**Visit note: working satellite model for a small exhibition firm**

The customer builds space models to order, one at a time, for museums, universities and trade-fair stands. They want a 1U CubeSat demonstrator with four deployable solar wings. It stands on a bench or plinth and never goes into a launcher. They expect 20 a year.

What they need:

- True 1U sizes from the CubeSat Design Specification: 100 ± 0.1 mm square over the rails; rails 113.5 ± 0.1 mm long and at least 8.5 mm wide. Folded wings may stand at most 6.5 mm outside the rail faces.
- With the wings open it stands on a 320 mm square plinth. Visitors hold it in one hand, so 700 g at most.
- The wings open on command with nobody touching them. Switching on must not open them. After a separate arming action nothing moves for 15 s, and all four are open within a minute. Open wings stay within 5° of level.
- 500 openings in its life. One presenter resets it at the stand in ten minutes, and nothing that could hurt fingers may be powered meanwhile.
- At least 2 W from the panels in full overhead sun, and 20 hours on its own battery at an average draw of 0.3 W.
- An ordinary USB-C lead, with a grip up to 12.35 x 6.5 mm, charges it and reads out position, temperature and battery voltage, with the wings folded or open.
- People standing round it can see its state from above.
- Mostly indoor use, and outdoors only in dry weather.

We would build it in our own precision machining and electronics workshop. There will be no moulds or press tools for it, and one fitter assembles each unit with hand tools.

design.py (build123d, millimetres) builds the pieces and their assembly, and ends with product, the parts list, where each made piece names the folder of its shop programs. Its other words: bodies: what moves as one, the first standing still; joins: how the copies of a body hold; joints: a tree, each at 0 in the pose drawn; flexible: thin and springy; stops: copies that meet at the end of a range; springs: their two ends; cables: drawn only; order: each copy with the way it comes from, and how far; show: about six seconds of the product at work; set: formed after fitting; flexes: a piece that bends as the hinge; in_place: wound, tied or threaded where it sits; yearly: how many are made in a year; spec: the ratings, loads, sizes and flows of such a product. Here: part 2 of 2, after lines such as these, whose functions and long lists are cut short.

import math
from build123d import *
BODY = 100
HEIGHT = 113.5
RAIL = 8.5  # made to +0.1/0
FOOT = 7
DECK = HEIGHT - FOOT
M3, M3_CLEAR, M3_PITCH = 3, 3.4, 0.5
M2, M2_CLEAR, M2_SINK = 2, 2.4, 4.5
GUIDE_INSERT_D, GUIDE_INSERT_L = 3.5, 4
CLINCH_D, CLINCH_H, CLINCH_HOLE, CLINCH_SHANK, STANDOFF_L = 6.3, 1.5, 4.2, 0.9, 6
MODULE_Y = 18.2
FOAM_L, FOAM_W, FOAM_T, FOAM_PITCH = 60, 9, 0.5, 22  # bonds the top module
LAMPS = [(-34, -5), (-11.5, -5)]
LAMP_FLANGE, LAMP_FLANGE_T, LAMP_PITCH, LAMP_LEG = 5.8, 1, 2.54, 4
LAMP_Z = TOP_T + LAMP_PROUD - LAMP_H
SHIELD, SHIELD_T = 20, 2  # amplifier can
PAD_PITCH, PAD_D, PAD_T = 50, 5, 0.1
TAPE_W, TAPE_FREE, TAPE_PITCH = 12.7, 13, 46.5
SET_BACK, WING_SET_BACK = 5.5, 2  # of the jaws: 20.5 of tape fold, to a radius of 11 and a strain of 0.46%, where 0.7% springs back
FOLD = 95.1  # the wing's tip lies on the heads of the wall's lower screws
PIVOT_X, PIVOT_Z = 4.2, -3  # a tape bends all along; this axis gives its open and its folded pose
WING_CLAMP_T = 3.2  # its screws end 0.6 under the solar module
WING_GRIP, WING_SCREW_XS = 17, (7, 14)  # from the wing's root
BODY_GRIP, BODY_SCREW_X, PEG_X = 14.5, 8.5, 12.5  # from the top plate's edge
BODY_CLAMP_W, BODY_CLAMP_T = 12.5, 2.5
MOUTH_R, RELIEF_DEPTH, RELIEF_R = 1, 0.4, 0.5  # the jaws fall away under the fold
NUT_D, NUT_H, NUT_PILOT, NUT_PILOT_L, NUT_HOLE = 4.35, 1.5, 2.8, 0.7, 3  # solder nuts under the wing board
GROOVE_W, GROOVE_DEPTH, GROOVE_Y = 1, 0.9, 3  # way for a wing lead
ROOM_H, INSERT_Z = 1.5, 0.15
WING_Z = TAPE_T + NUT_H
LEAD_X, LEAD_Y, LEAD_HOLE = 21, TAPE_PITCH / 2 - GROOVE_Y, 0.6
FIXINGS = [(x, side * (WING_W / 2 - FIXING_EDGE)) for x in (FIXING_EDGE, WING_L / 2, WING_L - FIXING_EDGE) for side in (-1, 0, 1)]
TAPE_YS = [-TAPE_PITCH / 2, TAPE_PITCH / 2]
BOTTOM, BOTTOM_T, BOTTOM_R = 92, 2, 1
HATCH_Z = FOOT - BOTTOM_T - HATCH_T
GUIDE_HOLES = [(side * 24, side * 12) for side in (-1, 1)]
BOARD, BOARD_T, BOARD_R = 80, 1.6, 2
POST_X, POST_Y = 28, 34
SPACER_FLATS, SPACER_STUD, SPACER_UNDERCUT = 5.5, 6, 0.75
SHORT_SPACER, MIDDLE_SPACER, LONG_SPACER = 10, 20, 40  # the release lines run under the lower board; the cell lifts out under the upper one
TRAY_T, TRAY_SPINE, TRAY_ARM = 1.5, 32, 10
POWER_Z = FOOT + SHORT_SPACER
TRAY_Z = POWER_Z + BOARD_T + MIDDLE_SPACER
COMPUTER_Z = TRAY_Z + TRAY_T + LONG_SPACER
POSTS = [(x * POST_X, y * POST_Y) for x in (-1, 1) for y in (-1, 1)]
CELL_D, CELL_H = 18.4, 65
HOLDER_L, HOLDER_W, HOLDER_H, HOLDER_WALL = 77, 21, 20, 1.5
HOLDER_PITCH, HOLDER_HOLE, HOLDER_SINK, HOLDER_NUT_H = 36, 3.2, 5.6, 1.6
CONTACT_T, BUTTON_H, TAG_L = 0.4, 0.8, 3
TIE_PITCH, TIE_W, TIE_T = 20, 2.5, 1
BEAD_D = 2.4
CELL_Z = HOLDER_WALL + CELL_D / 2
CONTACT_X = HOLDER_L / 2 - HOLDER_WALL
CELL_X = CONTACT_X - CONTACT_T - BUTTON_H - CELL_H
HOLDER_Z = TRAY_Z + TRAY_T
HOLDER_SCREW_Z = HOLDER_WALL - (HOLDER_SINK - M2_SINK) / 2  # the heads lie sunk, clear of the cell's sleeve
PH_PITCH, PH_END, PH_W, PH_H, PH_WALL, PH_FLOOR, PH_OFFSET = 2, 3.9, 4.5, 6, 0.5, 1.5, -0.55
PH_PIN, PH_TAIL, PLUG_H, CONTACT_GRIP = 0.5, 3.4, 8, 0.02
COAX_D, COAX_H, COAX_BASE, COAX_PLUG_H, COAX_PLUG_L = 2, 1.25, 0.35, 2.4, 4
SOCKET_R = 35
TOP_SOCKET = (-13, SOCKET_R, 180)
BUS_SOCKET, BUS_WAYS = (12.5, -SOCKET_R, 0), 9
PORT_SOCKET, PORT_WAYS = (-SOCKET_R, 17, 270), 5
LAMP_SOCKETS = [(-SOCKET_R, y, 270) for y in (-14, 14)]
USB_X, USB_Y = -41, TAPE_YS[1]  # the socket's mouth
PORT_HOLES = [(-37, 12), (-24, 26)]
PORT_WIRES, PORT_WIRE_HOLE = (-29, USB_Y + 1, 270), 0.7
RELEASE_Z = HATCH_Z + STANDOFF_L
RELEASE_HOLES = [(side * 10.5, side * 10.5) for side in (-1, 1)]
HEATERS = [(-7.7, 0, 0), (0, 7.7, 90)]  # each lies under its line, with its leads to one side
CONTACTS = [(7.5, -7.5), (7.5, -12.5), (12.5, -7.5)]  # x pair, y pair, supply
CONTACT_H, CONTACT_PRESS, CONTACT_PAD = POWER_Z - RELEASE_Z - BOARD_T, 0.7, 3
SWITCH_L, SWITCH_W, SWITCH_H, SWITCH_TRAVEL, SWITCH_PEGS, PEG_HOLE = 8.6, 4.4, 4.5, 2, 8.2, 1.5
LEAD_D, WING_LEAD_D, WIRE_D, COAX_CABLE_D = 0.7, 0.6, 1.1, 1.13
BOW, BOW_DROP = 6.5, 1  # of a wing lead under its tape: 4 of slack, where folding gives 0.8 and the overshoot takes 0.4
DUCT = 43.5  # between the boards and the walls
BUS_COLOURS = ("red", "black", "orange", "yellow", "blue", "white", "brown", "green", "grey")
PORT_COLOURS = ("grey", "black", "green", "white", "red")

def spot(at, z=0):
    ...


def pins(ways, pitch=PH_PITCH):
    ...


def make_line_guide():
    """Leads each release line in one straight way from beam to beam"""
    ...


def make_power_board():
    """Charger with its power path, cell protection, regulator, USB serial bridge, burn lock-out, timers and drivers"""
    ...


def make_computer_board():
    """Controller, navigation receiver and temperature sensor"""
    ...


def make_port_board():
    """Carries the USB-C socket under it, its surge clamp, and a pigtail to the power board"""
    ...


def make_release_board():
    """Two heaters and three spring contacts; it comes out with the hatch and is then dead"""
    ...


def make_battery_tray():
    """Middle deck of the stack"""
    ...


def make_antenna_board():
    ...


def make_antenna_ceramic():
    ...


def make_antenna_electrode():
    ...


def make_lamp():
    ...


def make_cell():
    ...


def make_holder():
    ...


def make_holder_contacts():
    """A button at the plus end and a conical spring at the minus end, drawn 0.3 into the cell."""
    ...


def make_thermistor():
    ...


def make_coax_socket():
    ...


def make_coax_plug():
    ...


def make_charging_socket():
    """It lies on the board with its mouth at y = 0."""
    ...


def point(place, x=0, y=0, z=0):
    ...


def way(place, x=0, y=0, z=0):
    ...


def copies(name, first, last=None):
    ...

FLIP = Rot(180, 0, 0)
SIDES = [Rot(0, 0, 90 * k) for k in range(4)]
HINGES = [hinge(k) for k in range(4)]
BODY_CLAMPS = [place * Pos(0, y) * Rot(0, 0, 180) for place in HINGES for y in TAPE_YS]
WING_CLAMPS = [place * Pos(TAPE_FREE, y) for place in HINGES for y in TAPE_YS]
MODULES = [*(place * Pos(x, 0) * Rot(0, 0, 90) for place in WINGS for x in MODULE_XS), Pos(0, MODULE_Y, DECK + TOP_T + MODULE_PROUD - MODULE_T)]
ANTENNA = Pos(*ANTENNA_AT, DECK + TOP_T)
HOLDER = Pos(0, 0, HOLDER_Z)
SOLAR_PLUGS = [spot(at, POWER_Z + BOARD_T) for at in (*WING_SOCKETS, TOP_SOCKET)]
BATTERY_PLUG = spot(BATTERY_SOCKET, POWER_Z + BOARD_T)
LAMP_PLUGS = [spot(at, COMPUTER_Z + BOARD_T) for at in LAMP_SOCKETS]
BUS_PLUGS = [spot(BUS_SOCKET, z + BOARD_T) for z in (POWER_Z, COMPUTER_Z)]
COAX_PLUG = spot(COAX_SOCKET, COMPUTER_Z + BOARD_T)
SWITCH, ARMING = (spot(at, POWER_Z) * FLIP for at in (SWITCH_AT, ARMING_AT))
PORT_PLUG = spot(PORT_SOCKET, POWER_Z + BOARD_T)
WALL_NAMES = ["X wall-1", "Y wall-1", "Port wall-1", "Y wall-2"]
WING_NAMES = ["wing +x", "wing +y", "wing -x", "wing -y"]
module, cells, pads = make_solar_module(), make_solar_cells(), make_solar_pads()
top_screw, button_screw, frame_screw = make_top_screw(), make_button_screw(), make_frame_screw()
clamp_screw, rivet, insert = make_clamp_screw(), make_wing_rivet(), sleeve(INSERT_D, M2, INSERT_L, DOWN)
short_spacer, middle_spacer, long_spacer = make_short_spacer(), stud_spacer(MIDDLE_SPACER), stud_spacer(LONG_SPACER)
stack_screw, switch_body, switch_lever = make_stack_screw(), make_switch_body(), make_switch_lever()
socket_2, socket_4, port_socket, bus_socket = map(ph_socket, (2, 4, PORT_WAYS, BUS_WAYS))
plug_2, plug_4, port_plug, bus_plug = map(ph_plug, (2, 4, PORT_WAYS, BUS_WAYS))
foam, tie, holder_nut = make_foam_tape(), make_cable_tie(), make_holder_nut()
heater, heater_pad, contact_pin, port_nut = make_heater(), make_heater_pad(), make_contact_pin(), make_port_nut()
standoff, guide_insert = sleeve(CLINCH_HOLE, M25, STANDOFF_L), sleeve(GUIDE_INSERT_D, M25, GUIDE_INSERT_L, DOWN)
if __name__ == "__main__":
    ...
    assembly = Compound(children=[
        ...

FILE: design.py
        *[place * Pos(x, 0, -WING_CLAMP_T) * FLIP * clamp_screw for place in WING_CLAMPS for x in WING_SCREW_XS],  # Clamp screw
        *[place * Pos(BODY_SCREW_X, 0, -BODY_CLAMP_T) * FLIP * clamp_screw for place in BODY_CLAMPS],  # Clamp screw
        *[place * Pos(BODY_SCREW_X, 0, INSERT_Z) * FLIP * insert for place in BODY_CLAMPS],  # Insert
        *[place * module for place in MODULES],  # Solar module
        *[place * cells for place in MODULES],  # Solar cells
        *[place * pads for place in MODULES],  # Solar pads
        *[MODULES[-1] * Pos(0, y) * foam for y, _ in pins(2, FOAM_PITCH)],  # Foam tape
        ANTENNA * make_antenna_board(),  # Antenna board-1
        ANTENNA * make_antenna_ceramic(),  # Antenna ceramic-1
        ANTENNA * make_antenna_electrode(),  # Antenna electrode-1
        Pos(*LAMPS[0], DECK + LAMP_Z) * make_lamp(),  # Red LED-1
        Pos(*LAMPS[1], DECK + LAMP_Z) * make_lamp(),  # Green LED-1
        *[Pos(x, y, FOOT - BOTTOM_T) * FLIP * stack_screw for x, y in POSTS],  # Stack screw
        *[Pos(x, y, COMPUTER_Z + BOARD_T) * stack_screw for x, y in POSTS],  # Stack screw
        *[Pos(x, y, FOOT) * short_spacer for x, y in POSTS],  # Short spacer
        *[Pos(x, y, POWER_Z + BOARD_T) * middle_spacer for x, y in POSTS],  # Middle spacer
        *[Pos(x, y, HOLDER_Z) * long_spacer for x, y in POSTS],  # Long spacer
        Pos(0, 0, POWER_Z) * make_power_board(),  # Power board-1
        Pos(0, 0, COMPUTER_Z) * make_computer_board(),  # Computer board-1
        Pos(0, 0, TRAY_Z) * make_battery_tray(),  # Battery tray-1
        HOLDER * make_holder(),  # Battery holder-1
        HOLDER * make_holder_contacts(),  # Battery contacts-1
        *[HOLDER * Pos(x, y, HOLDER_SCREW_Z) * clamp_screw for x, y in pins(2, HOLDER_PITCH)],  # Holder screw
        *[Pos(x, y, TRAY_Z - HOLDER_NUT_H) * holder_nut for x, y in pins(2, HOLDER_PITCH)],  # Holder nut
        HOLDER * Pos(CELL_X, 0, CELL_Z) * Rot(0, 90, 0) * make_cell(),  # Cell-1
        HOLDER * Pos(0, 0, CELL_Z + CELL_D / 2) * Rot(0, 0, 90) * make_thermistor(),  # Thermistor-1
        *[HOLDER * Pos(x, y) * tie for x, y in pins(2, TIE_PITCH)],  # Cable tie
        *[place * socket_2 for place in (*SOLAR_PLUGS, *LAMP_PLUGS)],  # Two-way socket
        *[place * plug_2 for place in (*SOLAR_PLUGS, *LAMP_PLUGS)],  # Two-way plug
        BATTERY_PLUG * socket_4,  # Battery socket-1
        BATTERY_PLUG * plug_4,  # Battery plug-1
        *[place * bus_socket for place in BUS_PLUGS],  # Bus socket
        *[place * bus_plug for place in BUS_PLUGS],  # Bus plug
        COAX_PLUG * make_coax_socket(),  # Coax socket-1
        COAX_PLUG * make_coax_plug(),  # Coax plug-1
        PORT_PLUG * port_socket,  # Port socket-1
        PORT_PLUG * port_plug,  # Port plug-1
        Pos(0, 0, FOOT) * make_port_board(),  # Port board-1
        spot((USB_X, USB_Y, 90), FOOT) * FLIP * make_charging_socket(),  # Charging socket-1
        *[Pos(x, y, FOOT - BOTTOM_T) * FLIP * button_screw for x, y in PORT_HOLES],  # Port screw
        *[Pos(x, y, FOOT + BOARD_T) * port_nut for x, y in PORT_HOLES],  # Port nut
        SWITCH * switch_body,  # Main switch-1
        SWITCH * switch_lever,  # Switch lever-1
        ARMING * switch_body,  # Arming switch-1
        ARMING * switch_lever,  # Arming lever-1
        Pos(0, 0, FOOT) * make_line_guide(),  # Line guide-1
        *[Pos(x, y, FOOT) * FLIP * guide_insert for x, y in GUIDE_HOLES],  # Guide insert
        *[Pos(x, y, FOOT - BOTTOM_T) * FLIP * button_screw for x, y in GUIDE_HOLES],  # Guide screw
        *[Pos(x, y, HATCH_Z) * standoff for x, y in RELEASE_HOLES],  # Hatch standoff
        Pos(0, 0, RELEASE_Z) * make_release_board(),  # Release board-1
        *[Pos(x, y, RELEASE_Z + BOARD_T) * button_screw for x, y in RELEASE_HOLES],  # Release screw
        *[spot(at, RELEASE_Z + BOARD_T) * heater_pad for at in HEATERS],  # Heater pad
        *[spot(at, RELEASE_Z + BOARD_T) * heater for at in HEATERS],  # Line heater
        *[Pos(x, y, RELEASE_Z + BOARD_T) * contact_pin for x, y in CONTACTS],  # Contact pin
    ])


def of_wing(name, k, each):
    return copies(name, k * each + 1, (k + 1) * each)


def wing_copies(k):
    counts = {"Wing frame": 1, "Wing board": 1, "Wing rivet": len(FIXINGS), "Tape spring": 2, "Wing clamp": 2, "Clamp nut": 4, "Clamp screw": 4, "Solar module": 2, "Solar cells": 2, "Solar pads": 2}
    return [copy for name, each in counts.items() for copy in of_wing(name, k, each)]


def put(names, direction, travel):
    return {"put": names, "from": list(direction), "travel": travel}


def module_copies(n):
    return [f"Solar module-{n}", f"Solar cells-{n}", f"Solar pads-{n}"]


ABOVE, BELOW = (0, 0, 1), (0, 0, -1)


def wing_steps(k):
    up, down = way(HINGES[k], z=1), way(HINGES[k], z=-1)
    return {"group": WING_NAMES[k], "steps": [
        {"put": of_wing("Wing board", k, 1)},
        put(of_wing("Clamp nut", k, 4), down, 10),
        put(of_wing("Wing frame", k, 1), up, 10),
        put(of_wing("Wing rivet", k, len(FIXINGS)), down, 10),
        *[put(module_copies(2 * k + n), up, 10) for n in (1, 2)],
        put(of_wing("Tape spring", k, 2), down, 10),
        put(of_wing("Wing clamp", k, 2), down, 10),
        put(of_wing("Clamp screw", k, 4), down, 15)]}


def hinge_steps(k):
    down = way(HINGES[k], z=-1)
    return [put(["@" + WING_NAMES[k]], down, 20), put(of_wing("Body clamp", k, 2), down, 15), put(of_wing("Clamp screw", k + 8, 2), down, 15)]


def wall_steps(k):
    out = Vector(way(SIDES[k], x=1))
    return [{"put": [WALL_NAMES[k]], "path": [list(out * RAIL / 2), [0, 0, -HEIGHT]]}, put(of_wing("Wall screw", k, 4), out, 7)]


def plug_step(name, k):
    return {"put": [name], "path": [[0, 0, PH_H], list(Vector(way(SIDES[k], x=1)) * BODY / 2)]}


def at(place, xyz, direction, body="frame"):
    return [body, point(place, *xyz), way(place, *direction)]


def cable(colour, d, *through):
    return {"d": d, "finish": f"{colour} plastic", "through": list(through)}


def into(plug, x):
    return at(plug, (x, 0, PLUG_H), BELOW)


def down_the_duct(plug, x):
    """From behind a wall into a plug on the power board."""
    out = SOCKET_R - DUCT
    return [at(plug, (x, out, COMPUTER_Z - POWER_Z), BELOW), at(plug, (x, out, TRAY_Z - POWER_Z + 2), BELOW), at(plug, (x, out / 2, PLUG_H + 6), (0, 1, -0.6)), into(plug, x)]


def loop(place, *rows):
    """A service loop in the bay over the computer board; each row is a point and its heading."""
    return [at(place, xyz, heading) for xyz, heading in rows]


def wing_lead(k, side):
    """Fixed by a spot of adhesive in the groove of each clamp, and slack between them in a flat bow under its tape; then a service loop, and down behind the wall."""
    y, z, wing = side * LEAD_Y, -GROOVE_DEPTH / 2, WING_NAMES[k]
    inward, level, x = (-1, 0, 0), DECK - 5.5 - 1.2 * (k % 2), side * PH_PITCH / 2
    return cable("red" if side < 0 else "black", WING_LEAD_D,
                 at(HINGES[k], (TAPE_FREE + LEAD_X, y, WING_Z), (-1, 0, -2), wing),
                 at(HINGES[k], (TAPE_FREE + WING_GRIP + 1, y, z), inward, wing),
                 at(HINGES[k], (TAPE_FREE, y, z), inward, wing),
                 at(HINGES[k], ((TAPE_FREE - SET_BACK + MOUTH_R) / 2, y + side * BOW, -BOW_DROP), inward),
                 at(HINGES[k], (MOUTH_R - SET_BACK, y, z), inward),
                 at(HINGES[k], (-BODY_GRIP, y, z), inward),
                 *loop(SIDES[k], ((22, side * 17, level), inward), ((12, side * 15, level), inward), ((6, side * 9, level - 2), (0, -side, -0.3)),
                       ((12, side * 2, level - 4), (1, 0, 0)), ((38, x, level - 4), (1, 0, 0)), ((DUCT, x, COMPUTER_Z + 10), BELOW)),
                 *down_the_duct(SOLAR_PLUGS[k], x))


def top_lead(side):
    plug, x, pad = SOLAR_PLUGS[-1], -side * PH_PITCH / 2, side * PAD_PITCH / 2
    lane, level = TOP_SOCKET[0] - x, COMPUTER_Z + 10
    turn = (lane + pad) / 2
    return cable("red" if side > 0 else "black", LEAD_D,
                 at(MODULES[-1], (pad, 0, 0), BELOW),
                 *loop(Pos(), ((pad, MODULE_Y, DECK - 2), BELOW), ((pad, MODULE_Y - 8, level + 2), (0, -1, -0.3)), ((turn, 3 * side - 2, level), (-side, 0, 0)),
                       ((lane, MODULE_Y - 6, level), (0, 1, 0)), ((lane, DUCT - 6, level), (0, 1, 0))),
                 *down_the_duct(plug, x))


def lamp_lead(n, side):
    (x, y), plug, pin = LAMPS[n], LAMP_PLUGS[n], side * PH_PITCH / 2
    end, level = LAMP_SOCKETS[n][1] - pin, COMPUTER_Z + 13 + side / 2
    far, turn = ((-26, 2), (28, 8))[n]
    out = math.copysign(1, far)
    return cable("red" if side > 0 else "black", LEAD_D,
                 at(Pos(x, y, DECK + LAMP_Z), (side * LAMP_PITCH / 2, 0, -LAMP_LEG), BELOW),
                 *loop(Pos(), ((x + 8, y - 2, level), (1, 0, 0)), ((turn, (y + far) / 2, level), (0, out, 0)), ((turn - 14, far, level), (-1, 0, 0)),
                       ((5 - SOCKET_R, end, level + 1), (-1, 0, 0))),
                 into(plug, pin))


def antenna_lead():
    level = COMPUTER_Z + 6
    return cable("grey", COAX_CABLE_D, at(ANTENNA, (0, 0, -SHIELD_T), BELOW), at(ANTENNA, (0, 0, -8), BELOW),
                 *loop(Pos(), ((27, -14, level + 5), (0, 1, -0.5)), ((21, 14, level), (0, 1, 0)), ((28, 22, level), (1, 0, 0)), ((SOCKET_R, 12, level - 1), (0, -1, -0.1))),
                 at(COAX_PLUG, (COAX_PLUG_L, 0, COAX_PLUG_H - 0.8), (-1, 0, 0)))


def port_wire(x, colour):
    """It stays tucked under the power board while the frame goes on, then passes between that board and the lower rib."""
    holes, out = spot(PORT_WIRES, FOOT + BOARD_T), SOCKET_R - DUCT
    return cable(colour, LEAD_D, at(holes, (x, 0, 0), ABOVE), at(holes, (x, -3.5, 3), (0, -1, 0)),
                 at(holes, (x + 2.5, -11.7, 6.8), (0.4, -1, 1.1)), at(PORT_PLUG, (x - 2.5, out, 3), (0.3, 0, 1)), at(PORT_PLUG, (x, out, PLUG_H + 1), ABOVE),
                 at(PORT_PLUG, (x, out / 2, PLUG_H + 5), (0, 1, 0)), into(PORT_PLUG, x))


def bus_wire(x, colour):
    upper, out = BUS_PLUGS[1], SOCKET_R - DUCT
    return cable(colour, LEAD_D, at(upper, (x, 0, PLUG_H), ABOVE), at(upper, (x, out / 2, PLUG_H + 5), (0, -1, 0)), at(upper, (x, out, PLUG_H), BELOW), *down_the_duct(BUS_PLUGS[0], x)[1:])


def battery_leads():
    """They stay within the boards' outline, so that the frame passes over them."""
    tag, ways = CONTACT_X + TAG_L / 2, [x for x, _ in pins(4)]
    beside = TRAY_SPINE / 2 + 4

    def past_the_tray(x):
        return [at(HOLDER, (tag - 2, beside + 1 + x / 2, 0), BELOW), into(BATTERY_PLUG, x)]

    return [
        cable("red", WIRE_D, at(HOLDER, (tag + 1, 1.5, CELL_Z), (0, 1, 0)), at(HOLDER, (tag + 1, HOLDER_W / 2 + 1, CELL_Z), (0, 1, 0)), *past_the_tray(ways[0])),
        cable("black", WIRE_D, at(HOLDER, (-tag - 1, 1.5, CELL_Z), (0, 1, 0)), at(HOLDER, (-tag - 1, HOLDER_W / 2 + 1, CELL_Z), (0, 1, 0)),
              at(HOLDER, (-POST_X, beside, CELL_Z), (1, 0, 0)), at(HOLDER, (POST_X, beside, CELL_Z), (1, 0, 0)), *past_the_tray(ways[1])),
        *[cable("white", LEAD_D, at(HOLDER, (side / 2, BEAD_D, CELL_Z + (CELL_D + BEAD_D) / 2), (0, 1, 0)),
                at(HOLDER, (POST_X, beside + 2 - side / 2, HOLDER_H - 4), (1, 0, 0)), *past_the_tray(x)) for side, x in zip((1, -1), ways[2:])]]


def threads(*spans):
    return [{"male": male, "d": d, "pitch": {M2: 0.4, M3: M3_PITCH}[d], "from": [0, 0, start], "to": [0, 0, end]} for male, d, start, end in spans]


MODULE = "solar panel 5 V 0.3 W, 68 x 37 x 2, epoxy"
PATCH_ANTENNA = "active GNSS patch antenna 25 x 25 x 4, 1575 MHz, 3.3 V"
BATTERY_HOLDER = "battery holder 1 x 18650, 77 x 21 x 20, solder tags, 3.7 V"
SLIDE_SWITCH = "slide switch SPDT, 8.6 x 4.4, 2 mm travel, lever 9"
ANODISED, BLACK_ANODISED = "#424348 anodised aluminium", "#202022 anodised aluminium"
BLACK, BLACK_METAL, WEAVE = "#2b2b2d plastic", "#202022 stainless steel", "#bdbcb8 plastic"

product = {
    "name": "1U CubeSat demonstrator with four deployable solar wings",
    "yearly": 20,
    "pieces": {
        "Side frame": {"folder": "side_frame", "material": "aluminium 6061-T6", "finish": ANODISED},
        "Rib": {"folder": "rib", "material": "aluminium 6061-T6", "finish": ANODISED},
        "X wall": {"folder": "x_wall", "material": "phenolic laminate", "finish": WEAVE},
        "Port wall": {"folder": "port_wall", "material": "phenolic laminate", "finish": WEAVE},
        "Y wall": {"folder": "y_wall", "material": "phenolic laminate", "finish": WEAVE},
        "Top plate": {"folder": "top_plate", "material": "PA12", "finish": BLACK},
        "Bottom plate": {"folder": "bottom_plate", "material": "aluminium 5052-H32", "finish": BLACK_ANODISED},
        "Hatch": {"folder": "hatch", "material": "aluminium 5052-H32", "finish": BLACK_ANODISED},
        "Battery tray": {"folder": "battery_tray", "material": "aluminium 5052-H32", "finish": "aluminium"},
        "Wing frame": {"folder": "wing_frame", "material": "PA12", "finish": BLACK},
        "Wing board": {"folder": "wing_board", "material": "FR4", "finish": BLACK},
        "Tape spring": {"folder": "tape_spring", "material": "spring steel", "finish": "#dcbc14 paint", "flexible": True},
        "Wing clamp": {"folder": "wing_clamp", "material": "aluminium 6061-T6", "finish": BLACK_ANODISED},
        "Body clamp": {"folder": "body_clamp", "material": "aluminium 6061-T6", "finish": BLACK_ANODISED},
        "Power board": {"folder": "power_board", "material": "FR4", "finish": "green plastic"},
        "Computer board": {"folder": "computer_board", "material": "FR4", "finish": "green plastic"},
        "Port board": {"folder": "port_board", "material": "FR4", "finish": BLACK},
        "Release board": {"folder": "release_board", "material": "FR4", "finish": "green plastic"},
        "Line guide": {"folder": "line_guide", "material": "PA12", "finish": BLACK},
        "Frame screw": {"bought": "ISO10642 M2.5x8", "finish": "stainless steel"},
        "Wall screw": {"bought": "ISO7380 M2.5x6", "finish": BLACK_METAL},
        "Bottom screw": {"bought": "ISO7380 M2.5x6", "finish": BLACK_METAL},
        **{f"{name} screw": {"bought": "ISO7380 M2.5x6", "finish": BLACK_METAL} for name in ("Hatch", "Guide", "Port", "Release")},
        "Hatch nut": {"bought": "CLINCH M2.5"},
        "Hatch standoff": {"bought": f"STANDOFF M2.5x{STANDOFF_L}"},
        "Guide insert": {"bought": f"INSERT M2.5x{GUIDE_INSERT_L}"},
        "Port nut": {"bought": "ISO4032 M2.5", "finish": "stainless steel"},
        "Top screw": {"bought": "ISO4762 M2.5x10", "finish": "stainless steel"},
        "Clamp screw": {"bought": "ISO10642 M2x5", "finish": BLACK_METAL},
        "Clamp nut": {"bought": "round solder nut M2 x 1.5, outside 4.35, tinned steel", "material": "steel", "finish": "tinned", "grams": 0.15,
                      "threads": threads((False, M2, NUT_H, -NUT_PILOT_L))},
        "Holder screw": {"bought": "ISO10642 M2x5", "finish": BLACK_METAL},
        "Holder nut": {"bought": "ISO4032 M2", "finish": "stainless steel"},
        "Wing rivet": {"bought": "tubular rivet 1.2 x 0.2 x 3, DIN 7340, brass", "material": "brass", "finish": "#202022 paint", "grams": 0.02, "set": True},
        "Insert": {"bought": "INSERT M2x2.5"},
        "Stack screw": {"bought": "ISO7380 M3x6", "finish": "stainless steel"},
        "Short spacer": {"bought": f"hexagon standoff M3 x {SHORT_SPACER}, female-female, 5.5 across flats, brass", "material": "brass", "finish": "brass", "grams": 1.76,
                         "threads": threads((False, M3, 0, SHORT_SPACER / 2), (False, M3, SHORT_SPACER, SHORT_SPACER / 2))},
        **{f"{name} spacer": {"bought": f"male-female hexagon standoff M3 x {length} + 6, 5.5 across flats, brass", "material": "brass", "finish": "brass", "grams": grams,
                              "threads": threads((True, M3, -SPACER_UNDERCUT, -SPACER_STUD), (False, M3, length, length - SPACER_STUD))}
           for name, length, grams in (("Middle", MIDDLE_SPACER, 4.45), ("Long", LONG_SPACER, 8.91))},
        "Solar module": {"bought": MODULE, "material": "fibreglass and epoxy", "finish": "#15161b plastic", "grams": 6},
        "Solar cells": {"bought": MODULE, "material": "silicon", "finish": "#1a2238 plastic", "grams": 1.2},
        "Solar pads": {"bought": MODULE, "material": "tinned copper", "finish": "tinned", "grams": 0.04},
        "Foam tape": {"bought": "double-sided acrylic foam tape 9 x 0.5", "material": "foam", "finish": "grey plastic", "grams": 0.2},
        "Antenna board": {"bought": PATCH_ANTENNA, "material": "fibreglass and epoxy", "finish": "#2f7a5e plastic", "grams": 2.5},
        "Antenna ceramic": {"bought": PATCH_ANTENNA, "material": "ceramic", "finish": "#dc9a6c plastic", "grams": 9},
        "Antenna electrode": {"bought": PATCH_ANTENNA, "material": "silver", "finish": "#c4bdb4 paint", "grams": 0.2},
        "Red LED": {"bought": "LED 5", "finish": "#b01820 plastic"},
        "Green LED": {"bought": "LED 5", "finish": "#12965a plastic"},
        "Cell": {"bought": "CELL 18650", "finish": "#3f7fc8 plastic"},
        "Battery holder": {"bought": BATTERY_HOLDER, "material": "black plastic", "finish": "black plastic", "grams": 6.8},
        "Battery contacts": {"bought": BATTERY_HOLDER, "material": "spring steel, nickel plated", "finish": "nickel", "grams": 1.4, "flexible": True},
        "Thermistor": {"bought": "NTC thermistor 10k, B 3950, epoxy bead", "material": "epoxy", "finish": "black plastic", "grams": 0.1},
        "Cable tie": {"bought": "cable tie 2.5 x 160, nylon, 80 N", "material": "pa66", "finish": "natural white nylon", "grams": 0.45, "flexible": True},
        **{f"{name} {half}": {"bought": f"JST PH {half}, {ways} ways, 2 A", "material": "pa66", "finish": "white plastic", "grams": round(0.06 * ways, 2)}
           for name, ways in (("Two-way", 2), ("Battery", 4), ("Port", PORT_WAYS), ("Bus", BUS_WAYS)) for half in ("socket", "plug")},
        "Coax socket": {"bought": "U.FL socket, 50 ohm", "material": "brass", "finish": "gold", "grams": 0.02},
        "Coax plug": {"bought": "U.FL plug, 50 ohm", "material": "brass", "finish": "gold", "grams": 0.05},
        "Charging socket": {"bought": "USB-C socket, 16 pins, right angle, 5 V", "material": "stainless steel", "finish": "stainless steel", "grams": 0.8},
        **{name: {"bought": SLIDE_SWITCH, "material": "zinc steel", "finish": "zinc steel", "grams": 0.37} for name in ("Main switch", "Arming switch")},
        **{name: {"bought": SLIDE_SWITCH, "material": "pom", "finish": "black plastic", "grams": 0.06} for name in ("Switch lever", "Arming lever")},
        "Line heater": {"bought": "metal-ceramic heater 5 x 5 x 1.2, 3 ohm cold, tinned nickel leads, 3.7 V 3.5 W, for 400 C", "material": "ceramic", "finish": "white paint", "grams": 0.12},
        "Heater pad": {"bought": "rigid mica insulating sheet 2 thick, 4 x 4, for 500 C", "material": "mica", "finish": "#b8b0a0 paint", "grams": 0.07},
        "Contact pin": {"bought": f"spring-loaded contact pin, {CONTACT_H + CONTACT_PRESS:g} free, stroke {2 * CONTACT_PRESS:g}, 0.6 N, 2 A, gold plated", "material": "brass", "finish": "gold", "grams": 0.06},
    },
    # a tape belongs to frame and wing alike; it is listed with its wing
    "bodies": {"frame": ["Side frame-1"], **{name: wing_copies(k) for k, name in enumerate(WING_NAMES)}, "switch": ["Switch lever-1"], "arming": ["Arming lever-1"]},

    "joins": [
        *[[f"Solar module-{n + 1}", f"Wing board-{n // 2 + 1}", "glue"] for n in range(8)],
        *[[name, f"Wing board-{k + 1}", "solder"] for k in range(4) for name in of_wing("Clamp nut", k, 4)],
        *[[name, "Bottom plate-1", "press"] for name in copies("Hatch nut", 1, 2)],
        *[[name, f"Wing frame-{k + 1}", "stake"] for k in range(4) for name in of_wing("Wing rivet", k, len(FIXINGS))],
        *[[f"Solar cells-{n + 1}", f"Solar module-{n + 1}", "glue"] for n in range(len(MODULES))],  # cast in the module's resin as sold
        *[[f"Solar pads-{n + 1}", f"Wing board-{n // 2 + 1}", "solder"] for n in range(8)],
        *[[name, "Top plate-1", "glue"] for name in ("Antenna board-1", "Red LED-1", "Green LED-1")],
        *[[name, other, "glue"] for name in copies("Foam tape", 1, 2) for other in ("Top plate-1", "Solar module-9")],
        *[[name, "Top plate-1", "press"] for name in copies("Insert", 1, 8)],  # knurled, and melted in
        *[[name, "Line guide-1", "press"] for name in copies("Guide insert", 1, 2)],  # knurled, and melted in
        *[[name, "Hatch-1", "press"] for name in copies("Hatch standoff", 1, 2)],
        *[[name, "Power board-1", "solder"] for name in (*copies("Two-way socket", 1, 5), "Battery socket-1", "Port socket-1", "Bus socket-1", "Main switch-1", "Arming switch-1")],
        *[[name, "Release board-1", "solder"] for name in (*copies("Line heater", 1, 2), *copies("Contact pin", 1, 3))],
        *[[f"Heater pad-{n}", other, "glue"] for n in (1, 2) for other in ("Release board-1", f"Line heater-{n}")],  # with high-temperature adhesive
        ["Charging socket-1", "Port board-1", "solder"],
        *[[name, "Computer board-1", "solder"] for name in (*copies("Two-way socket", 6, 7), "Bus socket-2", "Coax socket-1")],
        # plugs hold by their contacts and a detent, and pull out by hand
        *[[f"{name} plug-{n + 1}", f"{name} socket-{n + 1}", "press"] for name, count in (("Two-way", 7), ("Battery", 1), ("Port", 1), ("Bus", 2), ("Coax", 1)) for n in range(count)],
        ["Thermistor-1", "Cell-1", "glue"],  # under adhesive tape, which peels off when the cell is changed
        *[[name, "Cell-1", "tie"] for name in copies("Cable tie", 1, 2)],
    ],
    "joints": [
        *[{"name": name, "type": "hinge", "on": "frame", "moves": name, "at": point(HINGES[k], PIVOT_X, TAPE_YS[0], PIVOT_Z), "axis": way(HINGES[k], y=1),
           "range": [0, FOLD], "flexes": of_wing("Tape spring", k, 2)[0]} for k, name in enumerate(WING_NAMES)],
        *[{"name": name, "type": "slide", "on": "frame", "moves": body, "at": point(place, z=SWITCH_H), "axis": way(place, x=1), "range": [0, SWITCH_TRAVEL]}
          for name, body, place in (("main switch", "switch", SWITCH), ("arming switch", "arming", ARMING))],
    ],
    # An open wing has no preload and no stop: the tapes' cross curve returns and locks it
    "springs": [{"copy": tape, "from": ["frame", point(HINGES[k], -BODY_SCREW_X, y)], "to": [name, point(HINGES[k], TAPE_FREE + WING_SCREW_XS[0], y)]}
                for k, name in enumerate(WING_NAMES) for tape, y in zip(of_wing("Tape spring", k, 2), TAPE_YS)],
    # A polyethylene line of 0.2 ties the tips of two opposite wings. With the hatch off, a straight needle of 0.6 draws it through walls, beams and guide;
    # the hatch then presses a heater against it, which melts it. It is gone when the wings are open
    "stops": [{"joint": name, "at": FOLD, "between": [f"Wing board-{k + 1}", of_wing("Wall screw", k, 4)[0]]} for k, name in enumerate(WING_NAMES)],
    # Solar, 5 V 0.54 A: two leads from each wing and from the top module to a blocking diode and the input rail.
    # USB-C, 5 V 0.4 A: from the port board by its pigtail and a diode to the same rail. That rail feeds the charger and, past it, the load.
    # Cell, 3.7 V 2 Ah: charged at 0.3 A, with protection, fuse and thermistor. It takes the load only when the input fails, so a charge ends at 30 mA.
    #   The main switch cuts the regulator, and with it the drive of all burn transistors; charging goes on.
    # Burn, 3.7 V from the cell: by three spring contacts to one heater for each pair of wings. The heater (0.11 J/K) takes 1.1 A and 3.5 W cold, and 2.5 W
    #   at the line's 150 C, which it passes in 6 s, or 7 s from a cell at 3.5 V. 20 s after arming, the controller gives each pair 8 s, which ends at 160 to 210 C.
    #   The first edge on a burn pin sets a latch, which starts that pair's timer of 10.5 s. Only the arming switch, put back to safe, clears the latch,
    #   so a hung or looping controller gets one burn, which ends under 250 C. A series transistor needs the arming switch and a burn pin: it stops a shorted driver.
    #   The controller fires only after it has seen the arming switch move from safe to armed since it started.
    # Logic, 3.3 V 0.1 A: by the bus harness to controller, receiver and temperature sensor, on to both LEDs, and by the coax to the antenna.
    # Data: position, temperature and cell voltage leave by the bus harness, a serial bridge and the USB-C socket; commands come in the same way.
    # Every lead of the top has a service loop: the top lifts 50 with all plugs in.
    "cables": [
        *[wing_lead(k, side) for k in range(4) for side in (-1, 1)],
        *map(top_lead, (-1, 1)),
        *[lamp_lead(n, side) for n in range(2) for side in (-1, 1)],
        *[bus_wire(x, colour) for (x, _), colour in zip(pins(BUS_WAYS), BUS_COLOURS)],
        *battery_leads(),
        *[port_wire(x, colour) for (x, _), colour in zip(pins(PORT_WAYS), PORT_COLOURS)],
        antenna_lead(),
    ],
    "order": [
        {"group": "port", "steps": [{"put": ["Port board-1"]}, put(["Charging socket-1"], BELOW, 10)]},
        {"group": "guide", "steps": [{"put": ["Line guide-1"]}, put(copies("Guide insert", 1, 2), BELOW, 10)]},
        {"group": "release", "steps": [
            {"put": ["Release board-1"]},
            put([*copies("Heater pad", 1, 2), *copies("Contact pin", 1, 3)], ABOVE, 10),
            put(copies("Line heater", 1, 2), ABOVE, 10)]},
        {"group": "hatch", "steps": [
            {"put": ["Hatch-1"]},
            put(copies("Hatch standoff", 1, 2), BELOW, 10),
            put(["@release"], ABOVE, 10),
            put(copies("Release screw", 1, 2), ABOVE, 10)]},
        {"group": "power", "steps": [
            {"put": ["Power board-1"]},
            put([*copies("Two-way socket", 1, 5), "Battery socket-1", "Port socket-1", "Bus socket-1"], ABOVE, 15),
            put(["Main switch-1", "Switch lever-1"], BELOW, 15),
            put(["Arming switch-1", "Arming lever-1"], BELOW, 15)]},
        {"group": "computer", "steps": [{"put": ["Computer board-1"]}, put([*copies("Two-way socket", 6, 7), "Bus socket-2", "Coax socket-1"], ABOVE, 15)]},
        {"group": "battery", "steps": [
            {"put": ["Battery tray-1"]},
            put(["Battery holder-1", "Battery contacts-1"], ABOVE, 15),
            put(copies("Holder screw", 1, 2), ABOVE, 25),
            put(copies("Holder nut", 1, 2), BELOW, 10),
            put(["Cell-1"], ABOVE, 25),
            put(["Thermistor-1"], ABOVE, 10),
            {"put": copies("Cable tie", 1, 2), "in_place": "tied"}]},
        {"group": "structure", "steps": [
            {"put": ["Side frame-1"]},
            put(copies("Rib", 1, 4), (0, 1, 0), 15),
            put(copies("Frame screw", 1, 4), (0, -1, 0), 15),
            put(["Side frame-2"], (0, 1, 0), 15),
            put(copies("Frame screw", 5, 8), (0, 1, 0), 15)]},
        *map(wing_steps, range(4)),
        {"group": "top", "steps": [
            {"put": ["Top plate-1"]},
            *[put(of_wing("Insert", k, 2), way(HINGES[k], z=-1), 15) for k in range(4)],  # two holes open into the module's pocket, where their melt is trimmed off
            put(copies("Foam tape", 1, 2), ABOVE, 10),
            put(module_copies(9), ABOVE, 10),
            put(["Antenna board-1", "Antenna ceramic-1", "Antenna electrode-1"], ABOVE, 10),
            put(["Red LED-1", "Green LED-1"], BELOW, 20),
            *[step for k in range(4) for step in hinge_steps(k)]]},
        {"put": ["Bottom plate-1"]},
        put(copies("Hatch nut", 1, 2), ABOVE, 10),
        put(["@port"], ABOVE, 10),
        put(copies("Port screw", 1, 2), BELOW, 10),
        put(copies("Port nut", 1, 2), ABOVE, 10),
        put(["@guide"], ABOVE, 10),
        put(copies("Guide screw", 1, 2), BELOW, 10),
        put(copies("Short spacer", 1, 4), ABOVE, 10),
        put(copies("Stack screw", 1, 4), BELOW, 10),
        put(["@power"], ABOVE, 20),
        put(copies("Middle spacer", 1, 4), ABOVE, 15),
        put(["@battery"], ABOVE, 20),
        put(copies("Long spacer", 1, 4), ABOVE, 15),
        put(["@computer"], ABOVE, 20),
        put(copies("Stack screw", 5, 8), ABOVE, 15),
        put(["@structure"], ABOVE, 90),
        put(copies("Bottom screw", 1, 4), BELOW, 15),
        *[plug_step(name, 3) for name in copies("Bus plug", 1, 2)],
        plug_step("Port plug-1", 2),
        put([*copies("Two-way plug", 6, 7), "Coax plug-1"], ABOVE, 30),  # on their service loops, before the top is lowered
        put(["@top"], ABOVE, 20),
        put(copies("Top screw", 1, 4), ABOVE, 20),
        *[plug_step(f"Two-way plug-{n + 1}", k) for n, k in enumerate((0, 1, 2, 3, 1))],
        plug_step("Battery plug-1", 0),
        *[step for k in range(4) for step in wall_steps(k)],
        put(["@hatch"], BELOW, 15),
        put(copies("Hatch screw", 1, 2), BELOW, 10),
    ],
    "show": [
        {"move": {name: FOLD for name in WING_NAMES}, "seconds": 2},  # by hand
        {"move": {"main switch": SWITCH_TRAVEL}, "seconds": 0.4},
        {"move": {"arming switch": SWITCH_TRAVEL}, "seconds": 0.4},
        {"light": True, "seconds": 1},
        {"move": {name: 0 for name in WING_NAMES[::2]}, "seconds": 1.2},
        {"move": {name: 0 for name in WING_NAMES[1::2]}, "seconds": 1.2},
    ],
    "spec": {"grams": 590, "size": [285, 285, None], "volts": 3.7, "watts": 0.3, "run_hours": 20,
             "hot": dict.fromkeys(copies("Line heater", 1, 2), 300)},
}
